**Kick-off: solar dinosaur for the build-it-yourself range**

Our customer sells science kits through toy chains and museum shops, and renegotiates our price every year. They want a dinosaur that a child of eight can build and that walks in sunlight. It is a cheap product, so every piece and every minute of packing counts. Plan for 200,000 kits a year.

What it must do:
- Walk on a level table or smooth floor at 15 mm/s or more in full sun, with some movement in the face as it goes.
- Run from the range's stock solar panel alone: 40 x 25 mm, 1.5 V and 75 mA in full sun. No batteries.
- Show its working parts. The customer sells it as a lesson.
- Go together by hand, without tools, glue or screws, with no push above 40 N. It should survive ten rebuilds. Soldering, and any fit too tight for a child, are ours to do before packing.
- Survive a child's hand pressing on its back with 20 N.
- Stand within 150 mm long, 60 mm wide and 90 mm high, so that it fits the shop display, and weigh no more than 60 g.
- Meet the EN 71 toy safety standard for ages eight and up.

The same drive must serve a vehicle in the same kit. That needs a driven wheel on each side, on one common axis, and a drill turning at the front, along the body. The drill has a 2 mm square shank, 5 mm long. The vehicle is a separate project. Its small pieces get lost easily, so stow some in the dinosaur if you can.

We are a plastics moulder with small presses. Our tool room builds moulds that open in one straight line, and we want no slides. Packing is by hand, so nothing may need adjusting on the bench.

## Design

**What 0.11 W can move**

The panel gives 1.5 V x 75 mA = 0.11 W, and only in full sun. At the 60 g limit the toy weighs 0.59 N. If each step lifts the body on a crank of 4.4 mm throw, the hips need about 0.59 x 4.4 = 2.6 mN m. Friction in 5 mm plastic journals adds about 0.59 x 2.5 x 0.3 = 0.4 mN m. I therefore want well over 3 mN m at the hip.

I choose a bought coreless motor, 6 mm across and 12 mm long. It draws 12 mA idle and gives 1.1 mN m per ampere. At 57 mA its useful torque is 45 mA x 1.1 = 0.05 mN m, so the reduction has to be large. A worm would be compact, but at 30 % efficiency and the same ratio it leaves 3.2 mN m, which is no margin. Spur gears at 90 % a mesh do better. One 8:39 mesh and three of 11:39 make 217:1 and leave 0.0495 x 217 x 0.9⁴ = 7.1 mN m, or 9.9 at the panel's 75 mA. With one 11:39 mesh fewer I would have only 2.2.

The hip speed follows. The motor turns at (1.5 - 8 x 0.057) / 0.0011 = 949 rad/s, which is 42 rpm at the hip.

To keep the train short, three identical compound gears of module 0.4 sit on axes 10 mm apart. The middle one turns loose on the hip shaft, so the train folds back on itself. All gears are moulded acetal, which runs on steel and on itself without grease. The pinions are shifted outward and the wheels inward by the same 0.35 module, which strengthens the small pinions and leaves the centre distance alone.

The last pinion also drives a second shaft with a crown gear. Its 22 teeth turn an eight-tooth pinion on a shaft along the nose at 42 x 22/8 = 115 rpm. That is the vehicle's drill drive, with a 2.2 mm square socket 6 mm deep. In the dinosaur it idles.

**Legs that also work the mouth**

A leg with a driven hip and a knee needs more pivots than this price allows. I make each leg rigid and hang it on a crank pin, with its upper end guided. A slot sliding on a fixed peg would guide it, but it rubs and moves nothing else. A 13 mm rocker is better, because on the left the rocker can be the jaw itself. The right leg runs half a turn behind, so it needs its own plain rocker on the same axis.

With 31.5 mm from hip to jaw peg and 28.6 mm from crank pin to lever pin, the crank turns fully: 4.4 + 31.5 is less than 28.6 + 13. The jaw swings 40 degrees. The angle between leg and rocker stays within 24 degrees of square, so nothing jams.

**Standing on one foot**

The leg's inner face is 15.3 mm from the middle plane. A foot that stayed under its leg would leave the weight outside its support, and the toy would fall sideways at every step. Each foot therefore has an outer rail and two crossbars that reach 11.9 mm past the middle. The crank pins are 8.8 mm apart, more than a bar's 6 mm width or 2.3 mm height, so the two sets of bars can circle past each other.

Fore and aft is harder, because panel and head sit well forward. Longer toes would help, but I keep the feet at 44.3 mm, with 18 mm ahead of the crank pin, and move weight back instead. Head, jaw and gearbox have 1 mm walls, while the tail's side wall grows from 1.2 mm at the root to 3 mm near the tip. Two pieces for the kit's other builds, a carrier and a link, are shut inside the tail, where they are stowed and add to the counterweight. I estimate the centre of mass at 2.3 mm ahead of the hip and 45 mm up. The least margin, at the change of feet, is then only about 0.4 mm.

**A gearbox closed by thumbs**

The housing is two trays joined at the middle plane, in smoked transparent ABS so that the gears show. From the side the thighs stand before most of the train, and in green they would hide it, so both legs are clear ABS from polished moulds.

Two dowels align the trays and three barbed tongues hold them. A tongue is 1.05 mm thick and bends 0.35 mm at 4.8 mm from the rim. Rooted at the rim it would take 1.5 x 1.05 x 0.35 / 4.8² = 2.4 % strain, and ABS recovers fully only from 1.2 % or so. The nose is too shallow for tongues that reach further, so slits beside each free 2.3 mm of the wall it grows from: 1.5 x 1.05 x 0.35 / 7.1² = 1.1 %. The tail's own two tongues have the same slits, in a wall thinned to match.

The coloured body pieces are ABS too, as it moulds cleanly and springs enough for snaps. The legs, the left jaw half and the rocker ride on hollow split pegs, 4.4 mm across, with sloping barbs that let go at some 15 N. A window under each barb lets the mould form the catch without a slide. At this volume every plastic piece deserves its own mould cavity, and the deep walls get draft along the one opening direction.

A full press fit on a shaft would be too stiff for a child and too sensitive to tolerance. The two driven shafts are drawn hexagon wire, 1.7 mm across flats. The flats carry torque, and three small crush ribs in each bore only stop the piece sliding off. Plain 2 mm pins carry two of the loose gears and the nose pinion. Pins and shafts are nickel-plated steel.

A hub on each end of the hip shaft is journal, crank and wheel driver in one.

**Panel and leads**

The panel lies on the head on two foam strips. It comes soldered to the motor by two 0.6 mm leads. A plug would add cost and contact resistance. The price is that the motor must be threaded through the head's rear window before the panel is stuck down.

Children pull wires, so a ridge nips the leads to 0.55 mm under the panel, and a tab does the same where they enter the gearbox. Inside, they make a turn and a quarter round a post. There is no switch; shade stops the toy.

**Order of building**

We press on the motor pinion and the two shaft gears. The motor is fed through the head and the panel stuck down. Then the motor goes into the right housing, followed by two pins, the right hub, both geared shafts and the three compound gears. The nose shaft and crown gear follow, and the left housing closes the box. Then come the left hub, forearms, head and tail, the legs with their feet, the jaw halves and the rocker. Limbs, head and tail pull off again for the next build.

**Check against the brief**

- Size: met, 133 x 51 x 79 mm standing still against 150 x 60 x 90 mm.
- Mass: estimated at 42 to 48 g against 60 g; to be weighed.
- Walking: to be tested. At an estimated 32 mm a turn, 42 rpm gives 22 mm/s. The 0.4 mm balance margin is the main risk; if the toy tips, the feet need longer toes. Play in the pivots will make the toy nod more, and I promise nothing on slopes.
- Moving face: met, 40 degrees of jaw.
- Stock panel, no batteries: met, as the panel is the only supply and walking should draw 57 of its 75 mA.
- Visible works: partly met. The gears show through the smoked housing while it is built, but from the side the thighs then cover most of the train. Both legs are clear, which costs the toy some colour; how well the gears show through them has to be tried before release.
- No tools, glue or screws: missed in one place, as the panel is held by adhesive foam. Snap lips on the head must hold it instead; their strain and the shade they throw on the cells have to be worked out.
- Pushes below 40 N: to be tested. I estimate 30 N for a hub and 35 N for a foot.
- Ten rebuilds: missed so far. The tongues, at 1.1 %, keep below the 1.2 % or so from which ABS recovers fully, but the other snaps don't. The head's clips reach 1.5 x 1.25 x 0.4 / 6² = 2.1 %, the tail's forks 1.5 x 1.2 x 0.2 / 4.3² = 1.9 %, and the limbs' pegs and forks and the feet's prongs about as much. Their catches must be 45 % shallower; a limb then lets go at some 0.55 x 15 = 8 N, and whether all of them still hold in play has to be tried. The crush ribs on shafts, feet and jaw flatten too: their grip after ten builds isn't shown, and if it fades they must become springing fits.
- 20 N on the back: to be tested. Usually the cranks turn until both feet bear. At dead centre one leg and its crank pin can take it all, with little margin. The load then also leans the leg, by up to 20 x 18.8 = 376 mN m. The stress this puts on the pin's root must be calculated before release, and the pin made thicker if it is too high.
- Wheel drive: met, one hub on each side of a common shaft.
- Drill drive: to be tested. The socket fits the shank, but the nose pinion and the coupling grip their round pin only by crush ribs, which could slip when the drill is loaded. In that case the pin must give way to hexagon wire, as on the driven shafts.
- Stowed pieces: met, two in the tail.
- No adjusting on the bench: met, as no packed piece has anything to set.
- EN 71: to be tested.
- Moulds without slides: drawn that way; the tool room has to confirm it, and to work out whether the clamping force suits our small presses.
- Price: not costed.

**Still to be drawn**

The model below has neither of these yet:
- Gentler snaps for head, tail and limbs, and the panel's snap lips: they alter moulds, so release waits for both.

design.py (build123d, millimetres) builds the pieces and their assembly, and ends with product, the parts list, where each made piece names the folder of its shop programs. Its other words: bodies: what moves as one, the first standing still; joins: how the copies of a body hold; joints: a tree, each at 0 in the pose drawn; stops: copies that meet at the end of a range; loops: pins that close a linkage; couples: gears, screws, belts and cables; cables: drawn only; order: each copy with the way it comes from, and how far; show: about six seconds of the product at work; yearly: how many are made in a year; spec: the ratings, loads, sizes and flows of such a product; drives: what moves each axis; balances: it walks, flies, swims or balances. Part 1 of 2:

FILE: design.py
"""Solar dinosaur: a snap-together walking toy. A panel on the head feeds one motor, whose gear train turns two
opposed cranks. Each crank swings a rigid leg; the left leg works the jaw, the right leg a plain rocker."""

import math
from functools import cache

from build123d import *


# Flat pieces are drawn as seen from the toy's left: X to the tail, Y up, Z outward from the middle plane.
# An outline is a list of corners (x, y) or (x, y, radius), anticlockwise.

# ---- Moulding and fits
WALL, STOUT_WALL = 1.0, 1.2  # the shells; shins, feet and the tail's root
RIB = 1.0
DRAFT = 1.0  # degrees, on walls
CORE_DRAFT = 0.6  # degrees, on ribs, bosses and cores
PRESS = 0.08  # interference over the flat plugs' crush ribs and in the motor's slotted socket
PEG_PRESS = 0.02  # of dowels
PINCH = 0.08  # a pin spreads its fork so far
PLAY, RUN_PLAY, SLIP = 0.2, 0.1, 0.04  # limb pivots, shafts that run, and shafts that slide into a seat
CRUSH_RIB = (0.5, 1.6)  # width, length: three of them grip a shaft, and a thumb's 30 N seats it
HEX_BITE, PIN_BITE = 0.04, 0.025  # of each rib; the nose's pin only idles
FLOAT = 0.2  # end float
LEAD_IN = 0.3  # chamfers
GRIP = 2  # the length of a seat that has no draft
EDGE_RADIUS, SMALL_RADIUS = 0.6, 0.4

# ---- Linkage: a crank-rocker four-bar on each side
TILT = 36.5  # the gearbox, nose up
THROW = 4.4
PEG_REACH = 31.5  # hip to jaw peg
COUPLER = 28.6  # crank pin to lever pin
ROCKER = 13  # jaw peg to lever pin
SOLE = 31  # crank pin to sole
CRANK_ANGLE = -78  # the left crank, from the rearward horizontal
JAW_OPEN = 1.5

# ---- Gear train, to the hip: motor 8 / 39, then three times 11 / 39, 217 : 1 in all
MODULE = 0.4
WHEEL_TEETH, PINION_TEETH, MOTOR_TEETH = 39, 11, 8
NOSE_MODULE, CROWN_TEETH, NOSE_TEETH = 0.5, 22, 8
PRESSURE_ANGLE = 20
BACKLASH = 0.1  # modules, off each tooth
SHIFT = 0.35  # modules: out on the pinions, in on the wheels
ADDENDUM, MOTOR_ADDENDUM, NOSE_ADDENDUM = 1, 0.9, 0.7  # modules
WHEEL_FACE, PINION_FACE, SMALL_FACE = 1.2, 3.7, 4
THIRD_Z, STAGE_STEP = -3.2, 3.4  # underside of the third wheel; from one wheel to the next
WHITE_HUB_D, WHITE_HUB = 4.4, 3.2  # on the hip it seats on the right hub's journal
CROWN_RING, CROWN_BACK, CROWN_HUB_D, CROWN_HEIGHT = (5.25, 6.25), 1.2, 4.4, 5.6
CROWN_JOURNAL_D = 3.6  # its closed end seats on the short shaft and runs in the left housing
CROWN_TOOTH = (0.95, 0.88, 0.36)  # height, width at the root, width at the tip
CROWN_Z = 1.85  # tooth tips above the nose shaft
FIRST_ANGLE, THIRD_ANGLE, SHORT_ANGLE, MOTOR_ANGLE = 90, 180, 122, 55  # the first and third axes from the hip, the short shaft from the third, the motor from the first
PIN_D, PIN_LENGTH, PIN_CHAMFER = 2, 17, 0.2
HEX_AF, LONG_SHAFT, SHORT_SHAFT = 1.7, 27.6, 19  # drawn hexagon wire
RUN_D = PIN_D + RUN_PLAY  # bores that run on a pin or over the hexagon's corners
NOSE_PIN_X = -19.6  # its rear end, flush with its pinion
COUPLING_D, COUPLING_X, COUPLING_LENGTH = 5, -32.6, 13  # inside the head
COUPLING_FLANGE_D, COUPLING_FLANGE, DRILL_SOCKET = 9, (5, 6.4), (2.2, 6)

# ---- Motor: 6 x 12 coreless can
MOTOR_D, MOTOR_LENGTH, MOTOR_Z = 6, 12, -9
MOTOR_SHAFT_D, MOTOR_SHAFT_OUT, MOTOR_SHAFT_IN = 0.8, 4.3, 9
MOTOR_PINION_BORE = 0.75  # the trade's size for a 0.8 shaft
MOTOR_TAG, MOTOR_TAG_PITCH = (1.0, 0.4, 0.7), 1.2
MOTOR_NM_PER_AMP, MOTOR_OHMS, MOTOR_IDLE_MILLIAMPS, WALKING_MILLIAMPS, MESH_EFFICIENCY = 0.0011, 8, 12, 57, 0.9
MOTOR_STOP = (2.35, -1.2, 3.55, 1.2)  # a rib over the can's rim

# ---- Gearbox housing, about the hip axis
BODY = [(-35.3, 12.8, 2), (-35.3, -5.6, 1.6), (-20.3, -5.6), (-15, -9.8, 2), (3.8, -9.8, 2), (10.5, -4.5, 2), (13, 23.6, 2), (-13.5, 23.6, 2)]
NOSE_TOP = (-36.7, 19.5)
NOSE = [(-40.5, 16.2), (-40.5, 1.5, 2), (-34, -3.5), (-28, -3.5), (-19, 14), (-19, NOSE_TOP[1]), NOSE_TOP]
PEG_BLOCK = [(-34.8, -5.1, 1.6), (-25.4, -5.1, 1.6), (-25.4, 6, 2.5), (-34.8, 6, 1.6)]
MOTOR_BULGE_D, BULGE_Z = 8.6, 13.6  # round on the right
PINION_BULGE = (3.2, 14.2, 8, 22.6)  # on the left; x0, y0, x1, y1
BACK_CHAMFER = 0.7  # along the back, and round the blocks that stand out from the sides
HUB_RECESS, RECESS_DEPTH = [(-11, -12), (15, -12), (15, 11), (-11, 11, 9)], 0.2
BODY_Z, NOSE_Z, BLOCK_Z = 11.2, 7.2, 14
JOURNAL_D, JOURNAL_BOSS_D, JOURNAL_Z = 5, 7.2, 8.1  # the hubs' bearings
PIN_BOSS_D = 3.7
JOIN_AT, JOIN_D, JOIN_BOSS_D, JOIN_LENGTH = (-23, 0), 3.2, 5.4, 2.6
PIN_CRADLE = (-25.2, 4.4, -24, 12.5)
CRADLE_WEB = (-34.6, 7.1, -24.5, 8.3)
FLANGE_CRADLE = (-37.4, 2.4, -36.2, 18.6)  # clear of the front tongue
GEAR_STOP = (-2, -4.1, 2, -2.9)
SOCKET_D, SOCKET_Z, SOCKET_SEAT_D, LEAD_SLOT = 8.2, 1, 4.4, 2.6  # takes the 6 mm can
GUIDE_X, GUIDE_Y, GUIDE_Z, GUIDE_WEB_Y = (-8.6, -4.4), 19.2, 3, 20  # two ribs and their web, in the left half
# Strain relief: the leads make a turn and a quarter round a post, and a tab of the left half nips them in their notch
LEAD_POST_AT, LEAD_POST_D, LEAD_POST_Z = (-8.8, 19.6), 3.2, 2
LEAD_NOTCH, LEAD_NOTCH_Z, LEAD_NIP = (-11.6, 21.5, -9.8, 24.5), 1.8, 0.55
WINDOW_AT, WINDOW_D, WINDOW_RING_D, WINDOW_RING_Z = (-13.1, 14.8), 4.6, 6.6, 8.6
SLIT = (-19, 12.8, -17.9, 17)
LEFT_JIG_HOLE, RIGHT_JIG_HOLE, JIG_HOLE_D = (-8.2, -6.6), (7.8, 6.8), 2
ARM_POCKET, ARM_POCKET_Z = (-33.6, -7, -26, -2), 9.7  # room for the folded forearm
ROD_AT, ROD_D, ROD_Z, ROD_CORE, ROD_PIN_D = (-23.6, 17.8), 4.8, 23.5, 8, 2
REAR_PEG_AT, REAR_PEG_Z = (-0.6, 18.2), 20.6  # for the kit's other builds, as are the cross rod and the lug
LUG_AT, LUG_D, LUG_HOLE_D, LUG_Z = (3.8, 25.6), 5.2, 2.2, (2, 4)
# The kit is rebuilt, so no snap arm should strain beyond the 1.2 % or so from which ABS recovers fully. The tongues reach 1.1 %, the other snaps still some 2 %
LATCHES = [((0, -9.8), -90), ((-37, -1.2), -128), ((-17.2, 21.8), 116)]  # place on the rim, outward direction
TONGUE, EYE, EYE_Z = (1.05, 3.2), (1.1, 6), 4.5  # thick and wide; the eye's length
TONGUE_SLIT = (0.5, 2.3)  # width and depth, on each side of a tongue: they free the wall at its root
LATCH_BARB, LATCH_BARB_LENGTH, LATCH_PLAY, LATCH_ROOM = 0.35, 1.3, 0.1, 2  # the last lies behind the tongue, and goes through the thickest wall
# Forks: centre, opening direction, pin, catch on each side, reach back to the wall, a prong's root, z from and to
ARM_PIVOT, LOWER_POST, UPPER_POST = (-23, -8.3), (14.6, 1.4), (15.4, 12.5)
ARM_PIN_D, TAIL_POST_D, REAR_SLOPE = 2.6, 3, -5
ARM_FORK = (ARM_PIVOT, -90, ARM_PIN_D, 0.13, 2.7, 1.0, (1.2, 4.2))
LOWER_FORK = (LOWER_POST, REAR_SLOPE, TAIL_POST_D, 0.2, 3.55, 1.2, (0, 2))
UPPER_FORK = (UPPER_POST, REAR_SLOPE, TAIL_POST_D, 0.2, 3.5, 1.2, (6, 9.6))
PRONG, PRONG_REACH = 1.0, 1.7  # thick at the tip; beyond the centre
# Split pegs with two barbs, each above a window. The catch slopes, so that a limb pulls off with some 15 N
PEG_D, PEG_BORE, PEG_SLIT, PEG_ROOT = 4.4, 2, 1.0, 1.5  # the root is left unslit
BARB_D, BARB_WIDTH, BARB_LENGTH, BARB_RAMP, BARB_WINDOW = 5, 2.0, 1.7, 0.45, (1.9, 3.3, 2.4)
SLEEVE_D, SLEEVE_Z, HIP_SLEEVE_Z = 6.8, 20.9, 22.2
PEG_TIP, CRANK_PIN_TIP = SLEEVE_Z + BARB_LENGTH, HIP_SLEEVE_Z + BARB_LENGTH

# ---- Hub, from the flange's inner face
HUB_D, HUB_FLANGE, HUB_CAM_Z = 18.4, 1.5, 3.9
HUB_WINDOW, HUB_VENT_D = (-1.6, 2.8, 0.8, 4.2), 1.2  # beside the shaft, and over its end
HUB_CAM = [(-5, -5.2, 4.6), (5.4, -7.2, 3), (8.8, -2.6, 3), (8.8, 2.6, 3), (5.4, 7.2, 3), (-5, 5.2, 4.6)]  # drives a wheel in the kit's vehicle

# ---- Leg, about the crank pin
LEG_Z = 15.3  # its inner rim
THIGH = [(-5.4, -15.9, 1.6), (3.2, -5.8, 25), (9.4, 3.8, 2), (4.4, 11.4, 16), (-4.6, 16.4, 5), (-14.8, 9, 14), (-17.8, -1, 22), (-16.4, -10, 3.5), (-11.2, -13.7, 18)]
THIGH_CROWN = (2, -1)  # the dome's sections shrink toward this point
THIGH_SHOULDER = [(21.4, 1), (22.8, 0.96), (23.9, 0.88), (24.6, 0.76)]  # z, scale
THIGH_DOME = [(24.6, 0.76), (25.1, 0.55), (25.4, 0.3), (25.5, 0.12)]
HIP_RECESS_D = 7
SHIN = [(-12.4, -27), (-1, -27), (3, -21.3, 10), (6.8, -12.8, 2), (0, -6), (-4.6, -12), (-5.4, -20.6, 7), (-12.4, -25.4)]
SHIN_ROOM = [(-7.6, -25.2), (-1.3, -25.2), (1.9, -20.6, 8), (5.2, -13, 1), (2.2, -10), (-3.7, -16.6), (-4.3, -21.4, 6)]
SHIN_Z = 21.7
TOE, TOE_Z = [(-15.4, -26.8), (-9.6, -26.8), (-9.6, -24.4), (-11, -23.2), (-15.4, -24.6)], 20.5
ANKLE_AT, ANKLE, ANKLE_ANGLE, ANKLE_Z = (-2.6, -22.8), (4.4, 3.4), 54, 22.3
ANKLE_BAR, ANKLE_BAR_Z = (2.4, 1.2), 22.7
KNEE_GROOVE = [(-4.8, -16.6), (-1, -13.2), (-1.9, -12.9), (2.4, -8), (1, -7), (-5.6, -14.6)]
LEVER_ROOT, LEVER_ROOT_WIDTH, LEVER_END_D, LEVER_Z = (-6.4, 11.6), 6.6, 5.2, 19.1
LEVER_PIN_D, LEVER_PIN_Z = 3, 21.9
SKID_D, SKID_Z = 4, BODY_Z + 0.3  # behind the pin: it bears on the gearbox, keeps the pin in its eye and spares the crank pin the leg's lean
TAB_X, TAB_DEPTH, TAB_Z, TAB_PRONG = -6.2, 3.9, (LEG_Z, 20.5), 1.0  # the tab that plugs into the foot
RUNG_D, RUNG_PITCH, RUNG_DROP, RUNG_CATCH = 1.7, 4.6, 2.8, 0.16  # its outer prongs snap under two rungs of the foot

# ---- Foot: X to the tail, Y across, Z up from the sole
FOOT_FRONT, FOOT_LENGTH, FOOT_WIDTH, FOOT_OUTSIDE = -18, 44.3, 33.6, 21.7
RAIL_WIDTH, RAIL_HEIGHT, RAIL_CORNER, GUSSET, GUSSET_LENGTH = 6.4, 4, 1.3, 1.8, (18, 8)
BAR_WIDTH, BAR_HEIGHT, BAR_CHAMFER = 6, 2.3, 1.1

# ---- Jaw, about its peg
JAW = [(-34, -7), (-10, -6.5), (1.2, -7, 4), (3.5, -2.5, 2), (3.4, 7.4, 1.6), (-4.8, 7.6, 1.6), (-11.2, -1.7, 0.6), (-12.6, -1.7, 0.6), (-13.4, 0), (-34, 0.2)]
JAW_Z, JAW_INSIDE = 19.3, 14.4
JAW_PLAN = [(-32.6, -2), (8, -2), (8, JAW_Z), (-11, JAW_Z, 50), (-29.6, 15.8, 2), (-32.1, 8, 30)]  # x, z
CHIN_LEAN = 1.2  # the front's lower edge lies so much further back
MOUTH = [(-25, -3), (20, -3), (20, JAW_INSIDE), (-12, JAW_INSIDE), (-25.3, 11.6)]  # x, z
CHIN_SLOT, CHIN_SLOT_Y, CHIN_SLOT_Z, CHIN_PLUG = (-29.6, -26.1, 2), (-5.9, -2.9), 14, 3
JAW_BOSS_D, JAW_FORK_GAP = 7.6, 6.2
LEVER_PLATE = (19.4, SLEEVE_Z)
JAW_LEVER_PLAN = [(2.4, 15.6), (6.6, 15.6), (8.4, LEVER_PLATE[0]), (18, LEVER_PLATE[0]), (18, LEVER_PLATE[1]), (7.4, LEVER_PLATE[1]), (5.8, 17.6), (4.2, 17.6), (4.1, JAW_Z + 0.2), (2.4, JAW_Z + 0.2)]  # x, z
JAW_LEVER_ROOT, JAW_LEVER_ROOT_WIDTH, JAW_LEVER_END_D = (1.4, 0.6), 7, 5.4

# ---- Forearm, about its pin
UPPER_ARM = [(-1.9, 2, 1.8), (-1.9, -1.2), (-0.3, -4.6), (3.2, -4.6), (1.9, 2, 1.8)]
FOREARM = [(-0.4, -3), (-4.6, -7.6), (-4.8, -10.6), (-3.5, -11.2), (-3.2, -9.2), (0.4, -9.9, 1), (3.8, -5.3, 0.8), (3, -4.4)]
ARM_Z, UPPER_ARM_Z, FOREARM_Z, ARM_FLANGE_D, ARM_FLANGE = 4.4, 7.4, 9, 4.2, (0.05, 1.05)
ARM_BACK, ARM_FOLDED, RIGHT_ARM_POSE = 18.5, -115.5, -46  # degrees from the hanging left arm

# ---- Head: X to the rear from the brow's front corner, Y across, Z up from the front rim
HEAD_ANGLE = 41  # nose down from the gearbox
HEAD_SEAT = (38.8, -4.5)  # where the gearbox's nose top lies
HEAD_BOTTOM, HEAD_TOP = -18.5, 4
HEAD_PLAN_LOW = [(-7.4, 0, 55), (-4, -18.2, 2.2), (10.4, -20.9, 2), (30, -19.6, 120), (48.8, -16.7, 2.2), (50, 0, 100)]
HEAD_PLAN_HIGH = [(-2, 0, 55), (0.3, -17.2, 2.2), (10.8, -20.3, 2), (30, -19, 120), (45.4, -16.5, 2.2), (46.4, 0, 100)]
# The band above the cheek crease: x, half width at the rim, half width 6 lower
HEAD_BAND = [(-9, 16, 20.6), (10, 16, 20.4), (24, 16.3, 19.2), (38, 15.8, 18), (53, 15.2, 17.6)]
BAND_DROP = 6
HEAD_ROOF = [(53, -0.8), (53, 8), (-9, 8), (-9, 0), (19.7, 0, 1), (22.1, 2.8, 1), (33, 2.5, 90)]  # x, z
HEAD_EDGE = [(-9, -22), (53, -22), (53, -10), (44.8, -10, 2), (38.6, -7.9, 1.5), (31.7, -14.3, 1.5), (22.4, -14.1, 2), (18.6, -17.3, 1.5), (-9, -17.3)]  # x, z
LIP_NOTCH_AT, LIP_NOTCH_D = (14.5, -17.3), 2.8
EYE_FACET = [(23.9, 0.9), (21.2, -1.8), (22.4, -4.3), (25.4, -4.3), (26.5, -1.9)]  # x, z
CHEEK_GROOVE, GROOVE_DEPTH = [(24.5, -4.9), (24.8, -16), (25.4, -16), (25.8, -4.9)], 0.2  # x, z
SEAT, SEAT_Z = (1.2, -12.8, 45, 12.8), -2.6  # takes the 40 x 25 panel
CLIP_Y = NOSE_Z + 0.05  # the plates that grip the gearbox's nose
HEAD_WINDOWS = [(3.6, -10.6, 13.6, 10.6), (16.6, -2.4, 18.4, 2.4), (21.4, -6.4, 31.2, 6.4), (34.2, -CLIP_Y, 44.6, CLIP_Y)]  # under the panel
HEAD_SOCKET_AT, HEAD_SOCKET_D, HEAD_SOCKET_BORE, HEAD_SOCKET_Z = (17.5, 9.3), 5.4, 3.2, -12.5
BALL_CLIP, BALL_CLIP_Z = (15.2, 2.6, 19.8, 3.9), -10
HEAD_RIB_X, HEAD_RIB_Z, BROW_ROOM_Z = (17.5, 32.6), -6, -1.8
# A wedge key on each side of the nose seats between a guide plate and a clip plate, and holds the head's pitch
KEY_X, KEY_Z, PLATE_Y, PLATE_Z = (35.3, 36.5), (-11.6, -4.9), 8.5, -10.7
GUIDE_PLATE, CLIP_PLATE = (32.4, CLIP_Y, KEY_X[0], PLATE_Y), (KEY_X[1], CLIP_Y, 41, PLATE_Y)
CLIP_BARB_X, CLIP_BARB_Z, CLIP_BARB = (37.4, 40.4), (PLATE_Z, -9.1), 0.45
NOSE_REST, NECK_REST = (33.7, 5.6, 35.3, 8), (43.6, 1.6, 46.6, 2.9)  # on the nose's top ahead of the barbs, and on its back behind them
LEAD_RIDGE = (32.1, -5, 33.3, 5)  # nips the leads against the panel's back
BROW_FACET, BROW_FACET_Y = [(-6, -5), (-3.8, -5), (-0.8, 1), (-6, 1)], 6  # x, z
LEAD_CLIP, LEAD_CLIP_Z = [(41.9, 4), (43.6, 4), (43.6, 5), (42.9, 5), (42.9, 8), (41.9, 8)], -5.4
LEAD_GATE = (7.6, -5.6)  # half width and top of the notch in the rear wall

# ---- Solar panel and its foam strips, on the head's seat
PANEL, PANEL_X, BOARD = (40, 25), 22, 0.8
DOME_EDGE, DOME_HEIGHT, DOME_INSET = 0.9, 2.4, 3.5
PAD_AT, PAD_D, PAD_HEIGHT = (3, 2.5), 3, 0.8  # the soldered lead pads, from the panel's middle
FOAM, FOAM_AT, FOAM_CORNER = (20, 5, 1), (28.5, 10), 0.5
PANEL_VOLTS, PANEL_MILLIAMPS = 1.5, 75
LEAD_D, LEAD_BEND, LEAD_LOOP = 0.6, 2.2, 11  # the motor's leads; their slack lies on the right of the neck

# ---- Tail, about its root. It balances the head, so its wall thickens toward the tip
TAIL_AT, TAIL_ANGLE = (13.9, 1.5), 35  # on the gearbox
TAIL = [(-6.5, -3.4, 1.2), (5, -10.8, 14), (22, -8.8, 60), (39, -3.2, 45), (53.2, 8.2, 50), (59.8, 18.6, 1.5), (55.6, 18.5, 2), (42, 12.2, 30), (30, 10.6, 4), (16, 18.6, 2), (12, 17.8, 4), (7.9, 13.5, 3), (1.9, 6.5, 3)]
TAIL_ROOM = [(-4.7, -3.1, 0.3), (5.3, -9.5, 13), (21.4, -6.6, 56), (37.6, -0.9, 42), (51, 9.8, 30), (55, 15.2, 0.6), (42.8, 9.7, 32), (29.4, 8, 6), (16.6, 16.6), (12.2, 16.2, 2.8), (8.8, 12.7, 1.8), (2.8, 5.7, 1.8)]
TAIL_NOTCH_AT, TAIL_NOTCH_D, NOTCH_CHAMFER_Z, NOTCH_CHAMFER = (5.8, 9.5), 10, 10.6, 3
TAIL_RIDGE = [(-9, 4, 12.4, STOUT_WALL), (8, 0.5, 13, 1.4), (28, 0.5, 12, 2.6), (45, 7, 8.6, 3), (63, 22, 3, 3)]  # x, y, half width, wall
FLANK_ABOVE, FLANK_BELOW = 0.13, 0.28  # fall of the flank on each side of the ridge
TAIL_GROOVE, TAIL_GROOVE_WIDTH = [(21, -10), (28, 0), (29.6, 5), (29.4, 13)], 0.6
TAIL_PIN_AT, TAIL_PIN_D, TAIL_BOSS_D, TAIL_VENT_D = (15, 15), 2.2, 4.2, 1
TAIL_LATCHES = [((35, 11.3), 98), ((8.5, -10.3), -90)]
POST_WEB = 1.6  # ties each post to the wall
ROOT_GAP, ROOT_GAP_ANGLE, ROOT_GAP_Z = (3, -2.2, 8.4, 1.5), 55, 4  # from the notch's centre

# ---- Tail carrier and link, stowed in the tail: X to the tip, Y across, Z up from the rim
CARRIER_AT, CARRIER_PITCH, CARRIER_DEPTH = (11.5, 1.8), 12, 4.2
CARRIER_RIM = [(4.6, -9.8, 1.5), (18, -8.4, 40), (31, -5.8, 20), (37, -3.2, 1.5), (37, 3.2, 1.5), (31, 5.8, 20), (18, 8.4, 40), (4.6, 9.8, 1.5)]
CARRIER_KEEL = [(4.8, -8, 1.5), (18, -7.2, 40), (28.6, -5.2, 8), (32.4, -2.8, 1.5), (32.4, 2.8, 1.5), (28.6, 5.2, 8), (18, 7.2, 40), (4.8, 8, 1.5)]
CARRIER_EAR, CARRIER_EAR_Z, CARRIER_PEG_X, CARRIER_PEG_Y = (0, 6.2, 5.4, 7.8), 2.2, 2.2, 10.8
LINK_POST_X, LINK_RING_D, LINK_THICKNESS = 27.8, 6.6, 2.4
LINK = [(0, 2), (-19, 2, 2), (-21.8, -0.6, 0.5), (-19.4, -3.2, 0.5), (-16.6, -0.6, 1), (-15.2, -1.6, 0.8), (-16.8, -4.8, 0.4), (-15.4, -5.6, 0.4), (-13.2, -2), (0, -2)]
LINK_POCKET = (-13, -0.9, -3.8, 0.9)
CARRIER_FLOOR = STOUT_WALL - CARRIER_DEPTH
LINK_PEG_TIP = CARRIER_FLOOR + LINK_THICKNESS + BARB_LENGTH


# ---- Places worked out from the sizes
def polar(radius, angle, about=(0, 0)):
    return about[0] + radius * math.cos(math.radians(angle)), about[1] + radius * math.sin(math.radians(angle))


def bearing(a, b):
    """The direction from a to b, in degrees."""
    return math.degrees(math.atan2(b[1] - a[1], b[0] - a[0]))


def turn(point, angle, about=(0, 0)):
    """A point of a frame that stands at about and is turned by angle."""
    return polar(math.hypot(*point), bearing((0, 0), point) + angle, about)


def lever_pin(crank_pin):
    """Where the leg's lever meets the rocker."""
    span = math.dist(crank_pin, PEG)
    return polar(COUPLER, bearing(crank_pin, PEG) - math.degrees(math.acos((span**2 + COUPLER**2 - ROCKER**2) / (2 * span * COUPLER))), crank_pin)


def meshed(angle, teeth, at, other_teeth, other_at):
    """How a gear at other_at stands, to mesh with one at at that is turned by angle."""
    line = bearing(at, other_at)
    return line + 180 + 180 / other_teeth + (line - angle) * teeth / other_teeth


HIP = (0, SOLE - polar(THROW, CRANK_ANGLE)[1])
PEG = polar(PEG_REACH, 180 - TILT, HIP)
LEFT_PIN, RIGHT_PIN = polar(THROW, CRANK_ANGLE, HIP), polar(THROW, CRANK_ANGLE + 180, HIP)
LEFT_LEVER, RIGHT_LEVER = lever_pin(LEFT_PIN), lever_pin(RIGHT_PIN)
LEG_LEVER = polar(COUPLER, bearing(LEFT_PIN, LEFT_LEVER))
JAW_LEVER = polar(ROCKER, bearing(PEG, LEFT_LEVER) - JAW_OPEN)

CENTRES = MODULE * (WHEEL_TEETH + PINION_TEETH) / 2
HIP_AXIS, PEG_AXIS = (0, 0), (-PEG_REACH, 0)
FIRST_AXIS, THIRD_AXIS = polar(CENTRES, FIRST_ANGLE), polar(CENTRES, THIRD_ANGLE)
SHORT_AXIS = polar(CENTRES, SHORT_ANGLE, THIRD_AXIS)
MOTOR_AXIS = polar(MODULE * (WHEEL_TEETH + MOTOR_TEETH) / 2, MOTOR_ANGLE, FIRST_AXIS)
SECOND_Z, FIRST_Z = THIRD_Z + STAGE_STEP, THIRD_Z + 2 * STAGE_STEP
WHITE_Z = SECOND_Z - PINION_FACE - FLOAT - WHEEL_FACE
STAGE, MOTOR_STAGE = WHEEL_TEETH / PINION_TEETH, WHEEL_TEETH / MOTOR_TEETH
RATIO = MOTOR_STAGE * STAGE**3
FLOOR_Z = BODY_Z - WALL - RECESS_DEPTH / 2
HEAD_ORIGIN = turn((-HEAD_SEAT[0], -HEAD_SEAT[1]), HEAD_ANGLE, NOSE_TOP)  # in the gearbox's frame
SHORT_Z = FLOAT / 2 - FLOOR_Z  # the short shaft's right end
HEAD_CEILING = SEAT_Z - WALL
LOWER_AT, UPPER_AT = (turn((x - TAIL_AT[0], y - TAIL_AT[1]), -TAIL_ANGLE) for x, y in (LOWER_POST, UPPER_POST))  # in the tail's frame
CARRIER_SOCKET = polar(CARRIER_PEG_X, CARRIER_PITCH, CARRIER_AT)
TAB_HALF = (RUNG_PITCH + RUNG_D) / 2 + TAB_PRONG
SLOT_HALF = TAB_HALF + RUNG_CATCH + FLOAT


# ---- Sketches and features that several pieces share
def rectangle(x0, y0, x1, y1, *radius):
    return [(x0, y0, *radius), (x1, y0, *radius), (x1, y1, *radius), (x0, y1, *radius)]


def placed(corners, at, angle):
    return [(*turn(c[:2], angle, at), *c[2:]) for c in corners]


def flipped(corners):
    """The outline on the other side of the X axis."""
    return [(c[0], -c[1], *c[2:]) for c in reversed(corners)]


def both_sides(corners):
    return corners, flipped(corners)


def inset(corners, by):
    """The outline moved inward, as the inside of a wall."""
    moved = []
    for before, corner, after in zip(corners[-1:] + corners[:-1], corners, corners[1:] + corners[:1]):
        bend = (bearing(corner, after) - bearing(before, corner) + 180) % 360 - 180
        point = polar(by / math.cos(math.radians(bend / 2)), bearing(before, corner) + bend / 2 + 90, corner)
        moved.append((*point, *(max(r - math.copysign(1, bend) * by, 0.25) for r in corner[2:])))
    return moved


def outline(corners, plane=Plane.XY):
    with BuildSketch() as sketch:
        Polygon(*(c[:2] for c in corners), align=None)
        for x, y, radius in (c for c in corners if len(c) == 3):
            fillet(sketch.vertices().sort_by_distance((x, y, 0))[0], radius)
    face = sketch.face()
    return plane * (face if face.normal_at().Z > 0 else -face)


def prism(corners, z0, z1, draft=CORE_DRAFT, mode=Mode.ADD):
    """An outline at z0, carried to z1 and narrowing on the way by its draft."""
    face = outline(corners, Plane.XY.offset(z0))
    if not draft:
        return extrude(face, abs(z1 - z0), dir=(0, 0, z1 - z0), mode=mode)
    return loft([face, outline(inset(corners, abs(z1 - z0) * math.tan(math.radians(draft))), Plane.XY.offset(z1))], ruled=True, mode=mode)


def across(corners, y0, y1, mode=Mode.ADD):
    """An outline in X and Z, extruded from y0 to y1."""
    return extrude(outline(corners, Plane.XZ.offset(-y0)), abs(y1 - y0), dir=(0, y1 - y0, 0), mode=mode)


def turned(at, steps, mode=Mode.ADD, plane=Plane.XY):
    """A round feature through (diameter, z) steps."""
    profile = outline([(0, steps[0][1]), *((d / 2, z) for d, z in steps), (0, steps[-1][1])], Plane.XZ)
    return revolve(plane * Pos(*at) * profile, Axis(plane.from_local_coords((*at, 0)), plane.z_dir), mode=mode)


def taper(length, draft=CORE_DRAFT):
    """What a diameter loses to draft."""
    return 2 * abs(length) * math.tan(math.radians(draft))


def boss(at, d, root, tip, mode=Mode.ADD):
    """A drafted post or core, d across at its tip."""
    return turned(at, [(d + taper(tip - root), root), (d, tip)], mode)


def sleeve_bore(mouth, end=SLEEVE_Z):
    """The bore that rides on a split peg."""
    d = PEG_D + PLAY
    turned((0, 0), [(d + 2 * LEAD_IN, mouth), (d, mouth + LEAD_IN), (d - taper(end - mouth), end)], Mode.SUBTRACT)


def peg(at, d, root, tip, plane=Plane.XY):
    """A straight peg with a lead-in."""
    return turned(at, [(d, root), (d, tip + math.copysign(LEAD_IN, root - tip)), (d - 2 * LEAD_IN, tip)], plane=plane)


def bore(at, d, mouth, end, lead=LEAD_IN):
    """A straight hole with a lead-in."""
    return turned(at, [(d + 2 * lead, mouth), (d, mouth + math.copysign(lead, end - mouth)), (d, end)], Mode.SUBTRACT)


def socket(at, d, mouth, end):
    """Grips a peg at its mouth, and is cored on with draft."""
    neck = mouth + math.copysign(JOIN_LENGTH + FLOAT, end - mouth)
    bore(at, d, mouth, neck)
    boss(at, d - LEAD_IN - taper(end - neck), neck, end, Mode.SUBTRACT)


def seat(at, d, mouth, end):
    """Leads a pin or can in with draft, and holds it at the bottom."""
    neck = end + math.copysign(min(GRIP, abs(mouth - end) - LEAD_IN), mouth - end)
    wide = d + taper(neck - mouth)
    turned(at, [(wide + LEAD_IN, mouth), (wide, mouth + math.copysign(LEAD_IN / 2, end - mouth)), (d, neck), (d, end)], Mode.SUBTRACT)


def hexagon(across_flats):
    return [polar(across_flats / math.sqrt(3), 60 * k) for k in range(6)]


def crush_ribs(size, bite, mouth, end, curved=False):
    """Three ribs at the far end of a sliding seat, which grip a shaft of that size."""
    wide, long = CRUSH_RIB
    start, ramp = (end + math.copysign(length, mouth - end) for length in (long, long + LEAD_IN))
    profile = [(size / 2 - bite, end), (size / 2 + FLOAT, end), (size / 2 + FLOAT, ramp), (size / 2 + SLIP, ramp), (size / 2 - bite, start)]
    with BuildPart(mode=Mode.PRIVATE) as rib:
        if curved:
            revolve(outline(profile, Plane.XZ), Axis.Z, math.degrees(2 * wide / size))
        else:
            across(profile, -wide / 2, wide / 2)
    with PolarLocations(0, 3, 30):
        add(rib.part)


def hex_socket(mouth, end):
    """A gear shaft slides in, drives by its flats and is gripped at the end of its way."""
    prism(hexagon(HEX_AF + SLIP), mouth, end, 0, Mode.SUBTRACT)
    turned((0, 0), [(RUN_D + LEAD_IN, mouth), (HEX_AF - LEAD_IN, mouth + math.copysign(1.5 * LEAD_IN, end - mouth))], Mode.SUBTRACT)
    crush_ribs(HEX_AF, HEX_BITE, mouth, end)


def pin_socket(mouth, end):
    bore((0, 0), PIN_D + SLIP, mouth, end, LEAD_IN / 2)
    crush_ribs(PIN_D, PIN_BITE, mouth, end, curved=True)


def lever(root, root_width, end, end_d):
    """A tapering arm with a round end."""
    length, radius = math.dist(root, end), end_d / 2
    return placed([(0, -root_width / 2), (length + radius, -radius, radius - LEAD_IN), (length + radius, radius, radius - LEAD_IN), (0, root_width / 2)], root, bearing(root, end))


def barb_windows(at, angle):
    near, far, width = BARB_WINDOW
    return [placed(rectangle(near, -width / 2, far, width / 2), at, angle + side) for side in (0, 180)]


def split_peg(at, angle, inside, root, tip, unslit=PEG_ROOT):
    """A hollow slit peg with two barbs; a window under each barb lets the mould's core form its sloping catch."""
    catch = tip - BARB_LENGTH
    neck = PEG_D - taper(catch - root)
    with BuildPart() as barbs:
        turned(at, [(neck - FLOAT / 2, catch), (BARB_D, catch + BARB_RAMP), (BARB_D, catch + BARB_RAMP + FLOAT), (PEG_D - 2 * LEAD_IN, tip)])
        prism(placed(rectangle(-BARB_D, -BARB_WIDTH / 2, BARB_D, BARB_WIDTH / 2), at, angle), catch, tip, 0, Mode.INTERSECT)
    turned(at, [(PEG_D + 2 * FLOAT, root), (PEG_D, root + FLOAT), (neck, catch + BARB_RAMP), (PEG_D - 3 * LEAD_IN, tip)])
    add(barbs.part)
    for window in barb_windows(at, angle):
        prism(window, inside, catch, mode=Mode.SUBTRACT)
    boss(at, PEG_BORE - FLOAT, tip, inside, Mode.SUBTRACT)
    half = PEG_SLIT / 2
    slit = [(-half, root + unslit, SMALL_RADIUS), (half, root + unslit, SMALL_RADIUS), (half + 0.1, tip), (-half - 0.1, tip)]
    extrude(Pos(*at) * Rot(0, 0, angle) * outline(slit, Plane.XZ), BARB_D, both=True, mode=Mode.SUBTRACT)


def fork_outline(at, angle, pin, catch, back, root, heights):
    half = [(-back - WALL / 2, -pin / 2 - root - LEAD_IN), (-back, -pin / 2 - root - LEAD_IN), (LEAD_IN - back, -pin / 2 - root), (PRONG_REACH, -pin / 2 - PRONG, SMALL_RADIUS)]
    return placed(half + flipped(half), at, angle)


def fork(at, angle, pin, catch, back, root, heights):
    """Two prongs with rounded roots, which snap over a pin and pinch it."""
    throat = pin / 2 - catch
    crest = math.sqrt((pin / 2) ** 2 - throat**2)
    with BuildPart() as prongs:
        prism(fork_outline(at, angle, pin, catch, back, root, heights), *heights)
        turned(at, [(pin - PINCH, z) for z in heights], Mode.SUBTRACT)
        mouth = [(LEAD_IN - back, -throat), (crest, -throat), (PRONG_REACH + LEAD_IN, -pin / 2 - LEAD_IN)]
        prism(placed(mouth + flipped(mouth), at, angle), *reversed(heights), mode=Mode.SUBTRACT)
        prism(placed(rectangle(-back, -pin / 2, -crest - LEAD_IN, pin / 2, SMALL_RADIUS), at, angle), *reversed(heights), mode=Mode.SUBTRACT)
    add(prongs.part)


def plug(corners, length):
    """A flat tongue with a lead-in, which reaches over the middle plane."""
    prism(corners, 0, LEAD_IN - length, 0)
    prism(corners, LEAD_IN - length, -length, 30)


def plug_rib(x, y0, y1):
    """The outline of a crush rib between a flat plug and its slot."""
    return rectangle(x - CRUSH_RIB[0] / 2, y0, x + CRUSH_RIB[0] / 2, y1)


def eye_slot(at, angle):
    """The tongue's way under the eye, with room to bend inward; beyond the eye it opens the wall."""
    half = TONGUE[1] / 2 + 1.5 * LATCH_PLAY
    return placed(rectangle(-TONGUE[0] - LATCH_ROOM, -half, 0.05, half), at, angle), 0, EYE_Z + LATCH_BARB_LENGTH + 3 * LATCH_PLAY


def eye(at, angle):
    """A bridge on a half shell's rim, behind which the other half's tongue catches."""
    prism(placed(rectangle(-WALL / 2, -EYE[1] / 2, EYE[0], EYE[1] / 2), at, angle), 0, EYE_Z)
    prism(*eye_slot(at, angle), mode=Mode.SUBTRACT)


def tongue(at, angle):
    """A barbed strip of the wall, which reaches over the middle plane."""
    thick, wide = TONGUE
    slit, depth = TONGUE_SLIT
    # slits beside the root, joined behind it, where they thin a thicker wall
    back, half, kept = thick + LATCH_ROOM - FLOAT, wide / 2 + slit, wide / 2 + 0.05
    freed = [(-back, -half), (WALL / 2, -half), (WALL / 2, -kept), (-thick - 0.1, -kept)]
    prism(placed(freed + flipped(freed), at, angle), 0, depth, mode=Mode.SUBTRACT)
    catch = -EYE_Z - LATCH_PLAY
    tip = catch - LATCH_BARB_LENGTH
    with BuildPart() as strip:
        prism(rectangle(-thick - 0.05, -wide / 2, -0.05, wide / 2), LEAD_IN, tip)
        across([(-thick / 2, catch), (-thick / 2, tip), (-FLOAT, tip), (LATCH_BARB, catch - FLOAT), (LATCH_BARB, catch)], 0.1 - wide / 2, wide / 2 - 0.1)
    add(Pos(*at) * Rot(0, 0, angle) * strip.part)


def gear_sketch(module, teeth, shift=-SHIFT, addendum=ADDENDUM):
    """Involute teeth, the first on +X."""
    pitch, angle = module * teeth / 2, math.radians(PRESSURE_ANGLE)
    base, root, tip = pitch * math.cos(angle), pitch - module * (1.25 - shift), pitch + module * (addendum + shift)
    start = max(base, root)

    def half_tooth(radius):
        roll = math.acos(base / radius)
        return math.degrees((math.pi / 2 + 2 * shift * math.tan(angle) - BACKLASH) / teeth + math.tan(angle) - angle - math.tan(roll) + roll)

    with BuildSketch() as sketch:
        with BuildLine():
            for middle in (360 * k / teeth for k in range(teeth)):
                for side in (-1, 1):
                    ThreePointArc(*(polar(r, middle + side * half_tooth(r)) for r in (start, (start + tip) / 2, tip)))
                    if root < start:
                        Line(*(polar(r, middle + side * half_tooth(start)) for r in (root, start)))
                Line(polar(tip, middle - half_tooth(tip)), polar(tip, middle + half_tooth(tip)))
                Line(polar(root, middle + half_tooth(start)), polar(root, middle + 360 / teeth - half_tooth(start)))
        make_face()
    return sketch.sketch


def rim_edges(part, chosen):
    """The edges round the patch of chosen faces."""
    edges = [edge for face in part.faces().filter_by(chosen) for edge in face.edges()]
    return [edge for edge in edges if sum(edge.is_same(other) for other in edges) == 1]


def other_side(part):
    with BuildPart() as piece:
        add(part)
        mirror(about=Plane.XY, mode=Mode.REPLACE)
    return piece.part


# ---- Gearbox
def head_catch():
    """The window in the nose for a barb of the head, whose ramp it presses a little."""
    return placed(rectangle(CLIP_BARB_X[0] - FLOAT, CLIP_BARB_Z[0] - FLOAT, CLIP_BARB_X[1] + FLOAT, CLIP_BARB_Z[1] - PRESS), HEAD_ORIGIN, HEAD_ANGLE)


def head_key():
    """It tapers as the slot between the head's plates does, and has a pointed top."""
    low, high = KEY_Z
    side = [(taper(z - HEAD_CEILING) / 2 - lead, z) for lead, z in ((0, low), (0, high - 2 * LEAD_IN), (LEAD_IN, high))]
    return placed([(KEY_X[1] + out, z) for out, z in side] + [(KEY_X[0] - out, z) for out, z in reversed(side)], HEAD_ORIGIN, HEAD_ANGLE)


def side_block(corners, top):
    """A block with a chamfered face, which stands out from the housing's side."""
    with BuildPart() as block:
        prism(corners, FLOOR_Z, top, DRAFT)
        chamfer(block.edges().group_by(Axis.Z)[-1], BACK_CHAMFER)
    add(block.part)


def nose_seat(d, x0, x1, mode=Mode.SUBTRACT):
    """A seat on the nose shaft's line."""
    return turned((SHORT_AXIS[1], 0), [(d, x0), (d, x1)], mode, Plane.YZ)


@cache
def housing_tray():
    """What both housing halves have."""
    with BuildPart() as tray:
        prism(BODY, 0, BODY_Z, DRAFT)
        prism(NOSE, 0, NOSE_Z, DRAFT)
        back = BODY[-1][1] - taper(BODY_Z, DRAFT) / 2
        extrude(outline([(back - BACK_CHAMFER, BODY_Z), (back + WALL, BODY_Z - BACK_CHAMFER - WALL), (back + WALL, BODY_Z)], Plane.YZ), PEG_REACH, both=True, mode=Mode.SUBTRACT)
        side_block(PEG_BLOCK, BLOCK_Z)
        prism(HUB_RECESS, BODY_Z - RECESS_DEPTH, BODY_Z, 0, Mode.SUBTRACT)
        turned(ROD_AT, [(ROD_D, 0), (ROD_D - taper(ROD_Z), ROD_Z - LEAD_IN), (ROD_D - taper(ROD_Z) - 2 * LEAD_IN, ROD_Z)])
        prism(inset(BODY, WALL), 0, FLOOR_Z, DRAFT, Mode.SUBTRACT)
        prism(inset(NOSE, WALL), 0, NOSE_Z - WALL, DRAFT, Mode.SUBTRACT)
        prism(inset(PEG_BLOCK, WALL), FLOOR_Z, BLOCK_Z - WALL, DRAFT, Mode.SUBTRACT)
        prism(rectangle(*ARM_POCKET), 0, ARM_POCKET_Z, DRAFT, Mode.SUBTRACT)
        # hip bearing and the round window
        boss(HIP_AXIS, JOURNAL_BOSS_D, FLOOR_Z, JOURNAL_Z)
        bore(HIP_AXIS, JOURNAL_D + RUN_PLAY, BODY_Z - RECESS_DEPTH, JOURNAL_Z)
        boss(WINDOW_AT, WINDOW_RING_D, FLOOR_Z, WINDOW_RING_Z)
        boss(WINDOW_AT, WINDOW_D, BODY_Z, WINDOW_RING_Z, Mode.SUBTRACT)
        prism(rectangle(*SLIT), BODY_Z, FLOOR_Z, mode=Mode.SUBTRACT)
        # catch and key for the head
        prism(head_catch(), NOSE_Z - WALL, NOSE_Z, 0, Mode.SUBTRACT)
        prism(head_key(), NOSE_Z, PLATE_Y, 0)
        # cradles of the nose shaft, joining boss
        prism(rectangle(*PIN_CRADLE), FLOOR_Z, 0)
        prism(rectangle(*CRADLE_WEB), FLOOR_Z, COUPLING_D / 2 + 2 * LEAD_IN)
        prism(rectangle(*FLANGE_CRADLE), NOSE_Z - WALL, 0)
        nose_seat(RUN_D, PIN_CRADLE[0] - LEAD_IN, PIN_CRADLE[2] + LEAD_IN)
        nose_seat(COUPLING_D + PLAY, NOSE[0][0] - LEAD_IN, COUPLING_X + LEAD_IN)
        boss(JOIN_AT, JOIN_BOSS_D, FLOOR_Z, 0)
        # cross rod, pegs, lug and forks
        boss(ROD_AT, ROD_PIN_D + 2 * RIB, FLOOR_Z, 0)
        boss(ROD_AT, PEG_BORE - FLOAT, ROD_Z, ROD_Z - ROD_CORE, Mode.SUBTRACT)
        prism(placed(rectangle(-PEG_SLIT / 2, -ROD_D, PEG_SLIT / 2, ROD_D), ROD_AT, 90), ROD_Z, ROD_Z - ROD_CORE / 2, mode=Mode.SUBTRACT)
        split_peg(PEG_AXIS, 90, BLOCK_Z - WALL, BLOCK_Z, PEG_TIP)
        split_peg(REAR_PEG_AT, 90, FLOOR_Z, BODY_Z, REAR_PEG_Z)
        boss(LUG_AT, LUG_D, *LUG_Z)
        bore(LUG_AT, LUG_HOLE_D, LUG_Z[1], LUG_Z[0])
        for sizes in (ARM_FORK, LOWER_FORK, UPPER_FORK):
            fork(*sizes)
    return tray.part


def pin_bosses(first, third):
    """Bosses for both pins; each ends at its gear."""
    for at, tip in ((FIRST_AXIS, first), (THIRD_AXIS, third)):
        boss(at, PIN_BOSS_D, FLOOR_Z, tip)
        seat(at, PIN_D + SLIP, tip, PIN_LENGTH / 2 + FLOAT / 2)


def short_bearing(d, tip):
    boss(SHORT_AXIS, d + 2 * WALL + RUN_PLAY, FLOOR_Z, tip)
    bore(SHORT_AXIS, d + RUN_PLAY, tip, FLOOR_Z)


def relieve(at, tip, end):
    """Halves a pin's boss where a wheel on the hip shaft passes it."""
    prism(placed(rectangle(0, -PIN_BOSS_D, PIN_BOSS_D, PIN_BOSS_D), at, bearing(at, HIP_AXIS)), tip, end + 3 * FLOAT, mode=Mode.SUBTRACT)


def make_left_housing():
    with BuildPart() as housing:
        add(housing_tray())
        side_block(rectangle(*PINION_BULGE, 1.2), BULGE_Z)
        prism(inset(rectangle(*PINION_BULGE, 1.2), WALL), FLOOR_Z, BULGE_Z - WALL, DRAFT, Mode.SUBTRACT)
        boss(LEFT_JIG_HOLE, JIG_HOLE_D, BODY_Z, FLOOR_Z, Mode.SUBTRACT)
        for x in GUIDE_X:
            prism(rectangle(x - STOUT_WALL / 2, GUIDE_Y, x + STOUT_WALL / 2, BODY[-1][1] - WALL / 2), FLOOR_Z, GUIDE_Z)
        prism(rectangle(GUIDE_X[0], GUIDE_WEB_Y, GUIDE_X[1], GUIDE_WEB_Y + RIB), FLOOR_Z, FLOOR_Z - 2 * RIB)
        prism(rectangle(LEAD_NOTCH[0] + FLOAT, BODY[-1][1] - WALL, LEAD_NOTCH[2] - FLOAT, BODY[-1][1]), 0, LEAD_NIP - LEAD_NOTCH_Z)
        pin_bosses(FIRST_Z + WHEEL_FACE + FLOAT, THIRD_Z + WHEEL_FACE + FLOAT)
        short_bearing(CROWN_JOURNAL_D, CROWN_Z + CROWN_HEIGHT + FLOAT)
        relieve(THIRD_AXIS, THIRD_Z + WHEEL_FACE, SECOND_Z + WHEEL_FACE)
        prism(placed(rectangle(*MOTOR_STOP), MOTOR_AXIS, MOTOR_ANGLE), BULGE_Z - WALL, MOTOR_Z + MOTOR_LENGTH + FLOAT)
        prism(rectangle(*GEAR_STOP), FLOOR_Z, SECOND_Z + WHEEL_FACE + FLOAT)  # keeps the second gear in mesh
        peg(JOIN_AT, JOIN_D + PEG_PRESS, 0, -JOIN_LENGTH)
        peg(ROD_AT, ROD_PIN_D + PEG_PRESS, 0, -JOIN_LENGTH)
        boss(JOIN_AT, JOIN_D - FLOAT, BODY_Z, WALL, Mode.SUBTRACT)
        for latch in LATCHES:
            tongue(*latch)
    return housing.part


def make_right_housing():
    with BuildPart() as housing:
        add(housing_tray())
        boss(MOTOR_AXIS, MOTOR_BULGE_D, BODY_Z, BULGE_Z)
        boss(RIGHT_JIG_HOLE, JIG_HOLE_D, BODY_Z, FLOOR_Z, Mode.SUBTRACT)
        boss(LEAD_POST_AT, LEAD_POST_D - taper(LEAD_POST_Z), FLOOR_Z, -LEAD_POST_Z)
        pin_bosses(PINION_FACE + FLOAT - FIRST_Z, PINION_FACE + FLOAT - THIRD_Z)
        short_bearing(PIN_D, FLOAT / 2 + WHITE_HUB - WHITE_Z)
        relieve(FIRST_AXIS, PINION_FACE - FIRST_Z, -WHITE_Z)
        bore(JOIN_AT, JOIN_D, 0, JOIN_LENGTH + FLOAT)
        boss(JOIN_AT, JOIN_D - FLOAT, BODY_Z, JOIN_LENGTH + FLOAT + WALL, Mode.SUBTRACT)
        socket(ROD_AT, ROD_PIN_D, 0, ROD_CORE)
        # motor socket, slotted for the leads; its draft is so slight that it is tight on half the can's length
        boss(MOTOR_AXIS, SOCKET_D, FLOOR_Z, SOCKET_Z)
        seat(MOTOR_AXIS, MOTOR_D - PRESS, SOCKET_Z, -MOTOR_Z)
        boss(MOTOR_AXIS, SOCKET_SEAT_D, -MOTOR_Z, BULGE_Z - WALL, Mode.SUBTRACT)
        prism(placed(rectangle(0, -LEAD_SLOT / 2, SOCKET_D / 2 + 2 * LEAD_IN, LEAD_SLOT / 2), MOTOR_AXIS, 180), 0, FLOOR_Z, mode=Mode.SUBTRACT)
        prism(rectangle(*LEAD_NOTCH), 0, LEAD_NOTCH_Z, DRAFT, Mode.SUBTRACT)
        for latch in LATCHES:
            eye(*latch)
        mirror(about=Plane.XY, mode=Mode.REPLACE)
    return housing.part


def make_hub():
    with BuildPart() as hub:
        boss((0, 0), HUB_D, 0, HUB_FLANGE)
        prism(HUB_CAM, HUB_FLANGE, HUB_CAM_Z, DRAFT)
        with BuildPart(mode=Mode.SUBTRACT):  # cored round the journal
            prism(inset(HUB_CAM, WALL), 0, HUB_CAM_Z - WALL, DRAFT)
            prism(rectangle(WALL, -HUB_D, HUB_D, HUB_D), HUB_CAM_Z, 0, mode=Mode.SUBTRACT)
            boss((0, 0), JOURNAL_D, HUB_CAM_Z, 0, Mode.SUBTRACT)
        peg((0, 0), JOURNAL_D, 0, JOURNAL_Z - BODY_Z)
        hex_socket(JOURNAL_Z - BODY_Z, LONG_SHAFT / 2 - BODY_Z)
        for window in both_sides(rectangle(*HUB_WINDOW)):
            prism(window, HUB_CAM_Z, HUB_CAM_Z - WALL, mode=Mode.SUBTRACT)
        boss((0, 0), HUB_VENT_D, HUB_CAM_Z, LONG_SHAFT / 2 - BODY_Z, Mode.SUBTRACT)
        split_peg((THROW, 0), 90, 0, HUB_CAM_Z, CRANK_PIN_TIP - BODY_Z)
    return hub.part


def make_compound_gear():
    with BuildPart() as gear:
        extrude(gear_sketch(MODULE, WHEEL_TEETH), WHEEL_FACE, dir=(0, 0, 1))
        extrude(gear_sketch(MODULE, PINION_TEETH, SHIFT), PINION_FACE, dir=(0, 0, -1))
        bore((0, 0), RUN_D, -PINION_FACE, WHEEL_FACE, LEAD_IN / 2)
    return gear.part


def make_shaft_gear():
    with BuildPart() as gear:
        extrude(gear_sketch(MODULE, WHEEL_TEETH), WHEEL_FACE, dir=(0, 0, 1))
        boss((0, 0), WHITE_HUB_D, 0, -WHITE_HUB)
        hex_socket(-WHITE_HUB, WHEEL_FACE)
    return gear.part

def make_crown_gear():
    height, root, tip = CROWN_TOOTH
    inner, outer = CROWN_RING
    with BuildPart() as tooth:
        across([(-root / 2, height), (-tip / 2, 0), (tip / 2, 0), (root / 2, height)], inner, outer - 0.05)
    with BuildPart() as gear:
        turned((0, 0), [(2 * outer, height), (2 * outer - 0.1, height + 2 * CROWN_BACK)])
        boss((0, 0), 2 * inner - 2 * FLOAT, height, height + CROWN_BACK, Mode.SUBTRACT)
        with PolarLocations(0, CROWN_TEETH, 90):
            add(tooth.part)
        boss((0, 0), CROWN_HUB_D, height + 2 * CROWN_BACK, CROWN_HEIGHT)
        peg((0, 0), CROWN_JOURNAL_D, CROWN_HEIGHT, -SHORT_Z - CROWN_Z)
        hex_socket(height + CROWN_BACK, SHORT_Z + SHORT_SHAFT - CROWN_Z)
    return gear.part


def small_teeth(module, teeth, addendum):
    """An eight-tooth pinion. It lies on a flat face while its shaft is pushed in, and so ends flush with it."""
    extrude(gear_sketch(module, teeth, SHIFT, addendum), SMALL_FACE, dir=(0, 0, 1))


def make_motor_pinion():
    with BuildPart() as pinion:
        small_teeth(MODULE, MOTOR_TEETH, MOTOR_ADDENDUM)
        bore((0, 0), MOTOR_PINION_BORE, 0, SMALL_FACE, LEAD_IN / 2)
    return pinion.part


def make_nose_pinion():
    with BuildPart() as pinion:
        small_teeth(NOSE_MODULE, NOSE_TEETH, NOSE_ADDENDUM)
        pin_socket(0, SMALL_FACE)
    return pinion.part


def make_nose_coupling():
    side, depth = DRILL_SOCKET
    with BuildPart() as coupling:
        boss((0, 0), COUPLING_D - 0.1, COUPLING_FLANGE[0], 0)
        boss((0, 0), COUPLING_FLANGE_D, *COUPLING_FLANGE)
        boss((0, 0), COUPLING_D - 0.1, COUPLING_FLANGE[1], COUPLING_LENGTH)
        pin_socket(0, COUPLING_X - NOSE_PIN_X + PIN_LENGTH)
        prism(rectangle(-side / 2, -side / 2, side / 2, side / 2), COUPLING_LENGTH, COUPLING_LENGTH - depth, mode=Mode.SUBTRACT)  # takes the kit's drill
    return coupling.part


def make_pin():
    with BuildPart() as pin:
        Cylinder(PIN_D / 2, PIN_LENGTH)
        chamfer(pin.edges().filter_by(GeomType.CIRCLE), PIN_CHAMFER)
    return pin.part


def hex_shaft(length):
    with BuildPart() as shaft:
        prism(hexagon(HEX_AF), -length / 2, length / 2, 0)
        chamfer(shaft.edges().filter_by(Plane.XY), PIN_CHAMFER)
    return shaft.part


def make_long_shaft():
    return hex_shaft(LONG_SHAFT)


def make_short_shaft():
    return hex_shaft(SHORT_SHAFT)


def make_motor():
    with BuildPart() as motor:
        peg((0, 0), MOTOR_D, 0, MOTOR_LENGTH)
        bore((0, 0), MOTOR_SHAFT_D + 0.04, MOTOR_LENGTH, MOTOR_LENGTH - MOTOR_SHAFT_IN, 0.05)
        with GridLocations(0, MOTOR_TAG_PITCH, 1, 2):
            Box(*MOTOR_TAG, align=(Align.MAX, Align.CENTER, Align.MAX))
    return motor.part


def make_motor_shaft():
    with BuildPart() as shaft:
        turned((0, 0), [(MOTOR_SHAFT_D, FLOAT / 2 - MOTOR_SHAFT_IN), (MOTOR_SHAFT_D, MOTOR_SHAFT_OUT)])
    return shaft.part


# ---- Legs and feet
def thigh_solid(wall=0.0):
    """The domed thigh, or with a wall its room."""
    rim = inset(THIGH, wall)
    eaves = inset(rim, (THIGH_SHOULDER[0][0] - LEG_Z) * math.tan(math.radians(1.5 * DRAFT)))

    def section(z, size):
        x0, y0 = THIGH_CROWN
        return outline([(x0 + (x - x0) * size, y0 + (y - y0) * size, r * size) for x, y, r in eaves], Plane.XY.offset(z - wall * min(0.4 + 3 * (1 - size), 1)))

    with BuildPart() as thigh:
        loft([outline(rim, Plane.XY.offset(LEG_Z)), section(*THIGH_SHOULDER[0])], ruled=True)
        loft([section(*row) for row in THIGH_SHOULDER])
        loft([section(*row) for row in THIGH_DOME])
    return thigh.part


def leg_tab():
    return rectangle(TAB_X - TAB_HALF, RAIL_HEIGHT - SOLE - TAB_DEPTH, TAB_X + TAB_HALF, RAIL_HEIGHT - SOLE + LEAD_IN)


@cache
def make_left_leg():
    arm = lever(LEVER_ROOT, LEVER_ROOT_WIDTH, LEG_LEVER, LEVER_END_D)
    along = bearing(LEVER_ROOT, LEG_LEVER)
    with BuildPart() as leg:
        prism(SHIN, LEG_Z, SHIN_Z, DRAFT)
        fillet(leg.edges().group_by(Axis.Z)[-1], EDGE_RADIUS)
        prism(KNEE_GROOVE, SHIN_Z, SHIN_Z - WALL / 2, 0, Mode.SUBTRACT)
        with BuildPart() as upright:
            prism(arm, LEG_Z, LEVER_Z, DRAFT)
            fillet(upright.edges().group_by(Axis.Z)[-1], EDGE_RADIUS)
        with BuildPart() as toe:
            prism(TOE, LEG_Z, TOE_Z, DRAFT)
            chamfer(toe.edges().group_by(Axis.Z)[-1], 2 * LEAD_IN)
        prism(placed(rectangle(-ANKLE[0] / 2, -ANKLE[1] / 2, ANKLE[0] / 2, ANKLE[1] / 2), ANKLE_AT, ANKLE_ANGLE), SHIN_Z, ANKLE_Z, 25)
        prism(placed(rectangle(-ANKLE_BAR[0] / 2, -ANKLE_BAR[1] / 2, ANKLE_BAR[0] / 2, ANKLE_BAR[1] / 2), ANKLE_AT, ANKLE_ANGLE), ANKLE_Z, ANKLE_BAR_Z, 25)
        add(thigh_solid())
        with BuildPart(mode=Mode.SUBTRACT):  # the thigh's room, less the hip sleeve and its web to the wall
            add(thigh_solid(WALL))
            turned((0, 0), [(SLEEVE_D, LEG_Z), (SLEEVE_D + FLOAT, HIP_SLEEVE_Z - WALL), (HIP_RECESS_D + 2 * RIB, HIP_SLEEVE_Z - WALL), (HIP_RECESS_D + 2 * STOUT_WALL, THIGH_DOME[-1][0])], Mode.SUBTRACT)
            prism(placed(rectangle(0, -SLEEVE_D / 2 + RIB, SLEEVE_D, SLEEVE_D / 2 - RIB), (0, 0), bearing(THIGH[1], THIGH[2]) - 90), THIGH_DOME[-1][0], LEG_Z, mode=Mode.SUBTRACT)
        prism(SHIN_ROOM, LEG_Z, SHIN_Z - STOUT_WALL, DRAFT, Mode.SUBTRACT)
        prism(placed(rectangle(4.4, WALL - LEVER_END_D / 2, math.dist(LEVER_ROOT, LEG_LEVER) - SKID_D / 2 - FLOAT, LEVER_END_D / 2 - WALL, 0.8), LEVER_ROOT, along), LEG_Z, LEVER_Z - WALL, DRAFT, Mode.SUBTRACT)
        sleeve_bore(LEG_Z, HIP_SLEEVE_Z)
        boss((0, 0), HIP_RECESS_D, THIGH_DOME[-1][0] + 1, HIP_SLEEVE_Z, Mode.SUBTRACT)
        peg(LEG_LEVER, LEVER_PIN_D, LEVER_Z, LEVER_PIN_Z)
        turned(LEG_LEVER, [(SKID_D + taper(LEG_Z - SKID_Z), LEG_Z), (SKID_D, SKID_Z + FLOAT), (SKID_D - 2 * FLOAT, SKID_Z)])
        boss(LEG_LEVER, SKID_D - 2 * WALL - FLOAT, SKID_Z, LEVER_Z - 2 * WALL, Mode.SUBTRACT)
        with BuildPart() as tab:
            prism(leg_tab(), *TAB_Z)
            chamfer(tab.edges().filter_by(Axis.X).sort_by(Axis.Y)[:2], LEAD_IN)
        for side in (-1, 1):
            x, y, half = TAB_X + side * RUNG_PITCH / 2, RAIL_HEIGHT - SOLE - RUNG_DROP, RUNG_D / 2
            tip, throat = RUNG_DROP - TAB_DEPTH - FLOAT / 2, -math.sqrt(half**2 - (half - RUNG_CATCH) ** 2)
            gap = [(half, RUNG_DROP + LEAD_IN, SMALL_RADIUS), (-half, RUNG_DROP + LEAD_IN, SMALL_RADIUS), (-half, throat), (-half - FLOAT, tip), (half + FLOAT / 2, tip), (half - RUNG_CATCH, throat), (half, throat + LEAD_IN)]
            prism(inset([(x + side * u, y + v, *radius) for u, v, *radius in gap][::side], -taper(SHIN_Z - sum(TAB_Z) / 2) / 2), SHIN_Z, LEG_Z, mode=Mode.SUBTRACT)
    return leg.part


def make_right_leg():
    return other_side(make_left_leg())


def foot_slot():
    return rectangle(TAB_X - SLOT_HALF, -SLIP / 2 - TAB_Z[1], TAB_X + SLOT_HALF, SLIP / 2 - TAB_Z[0])
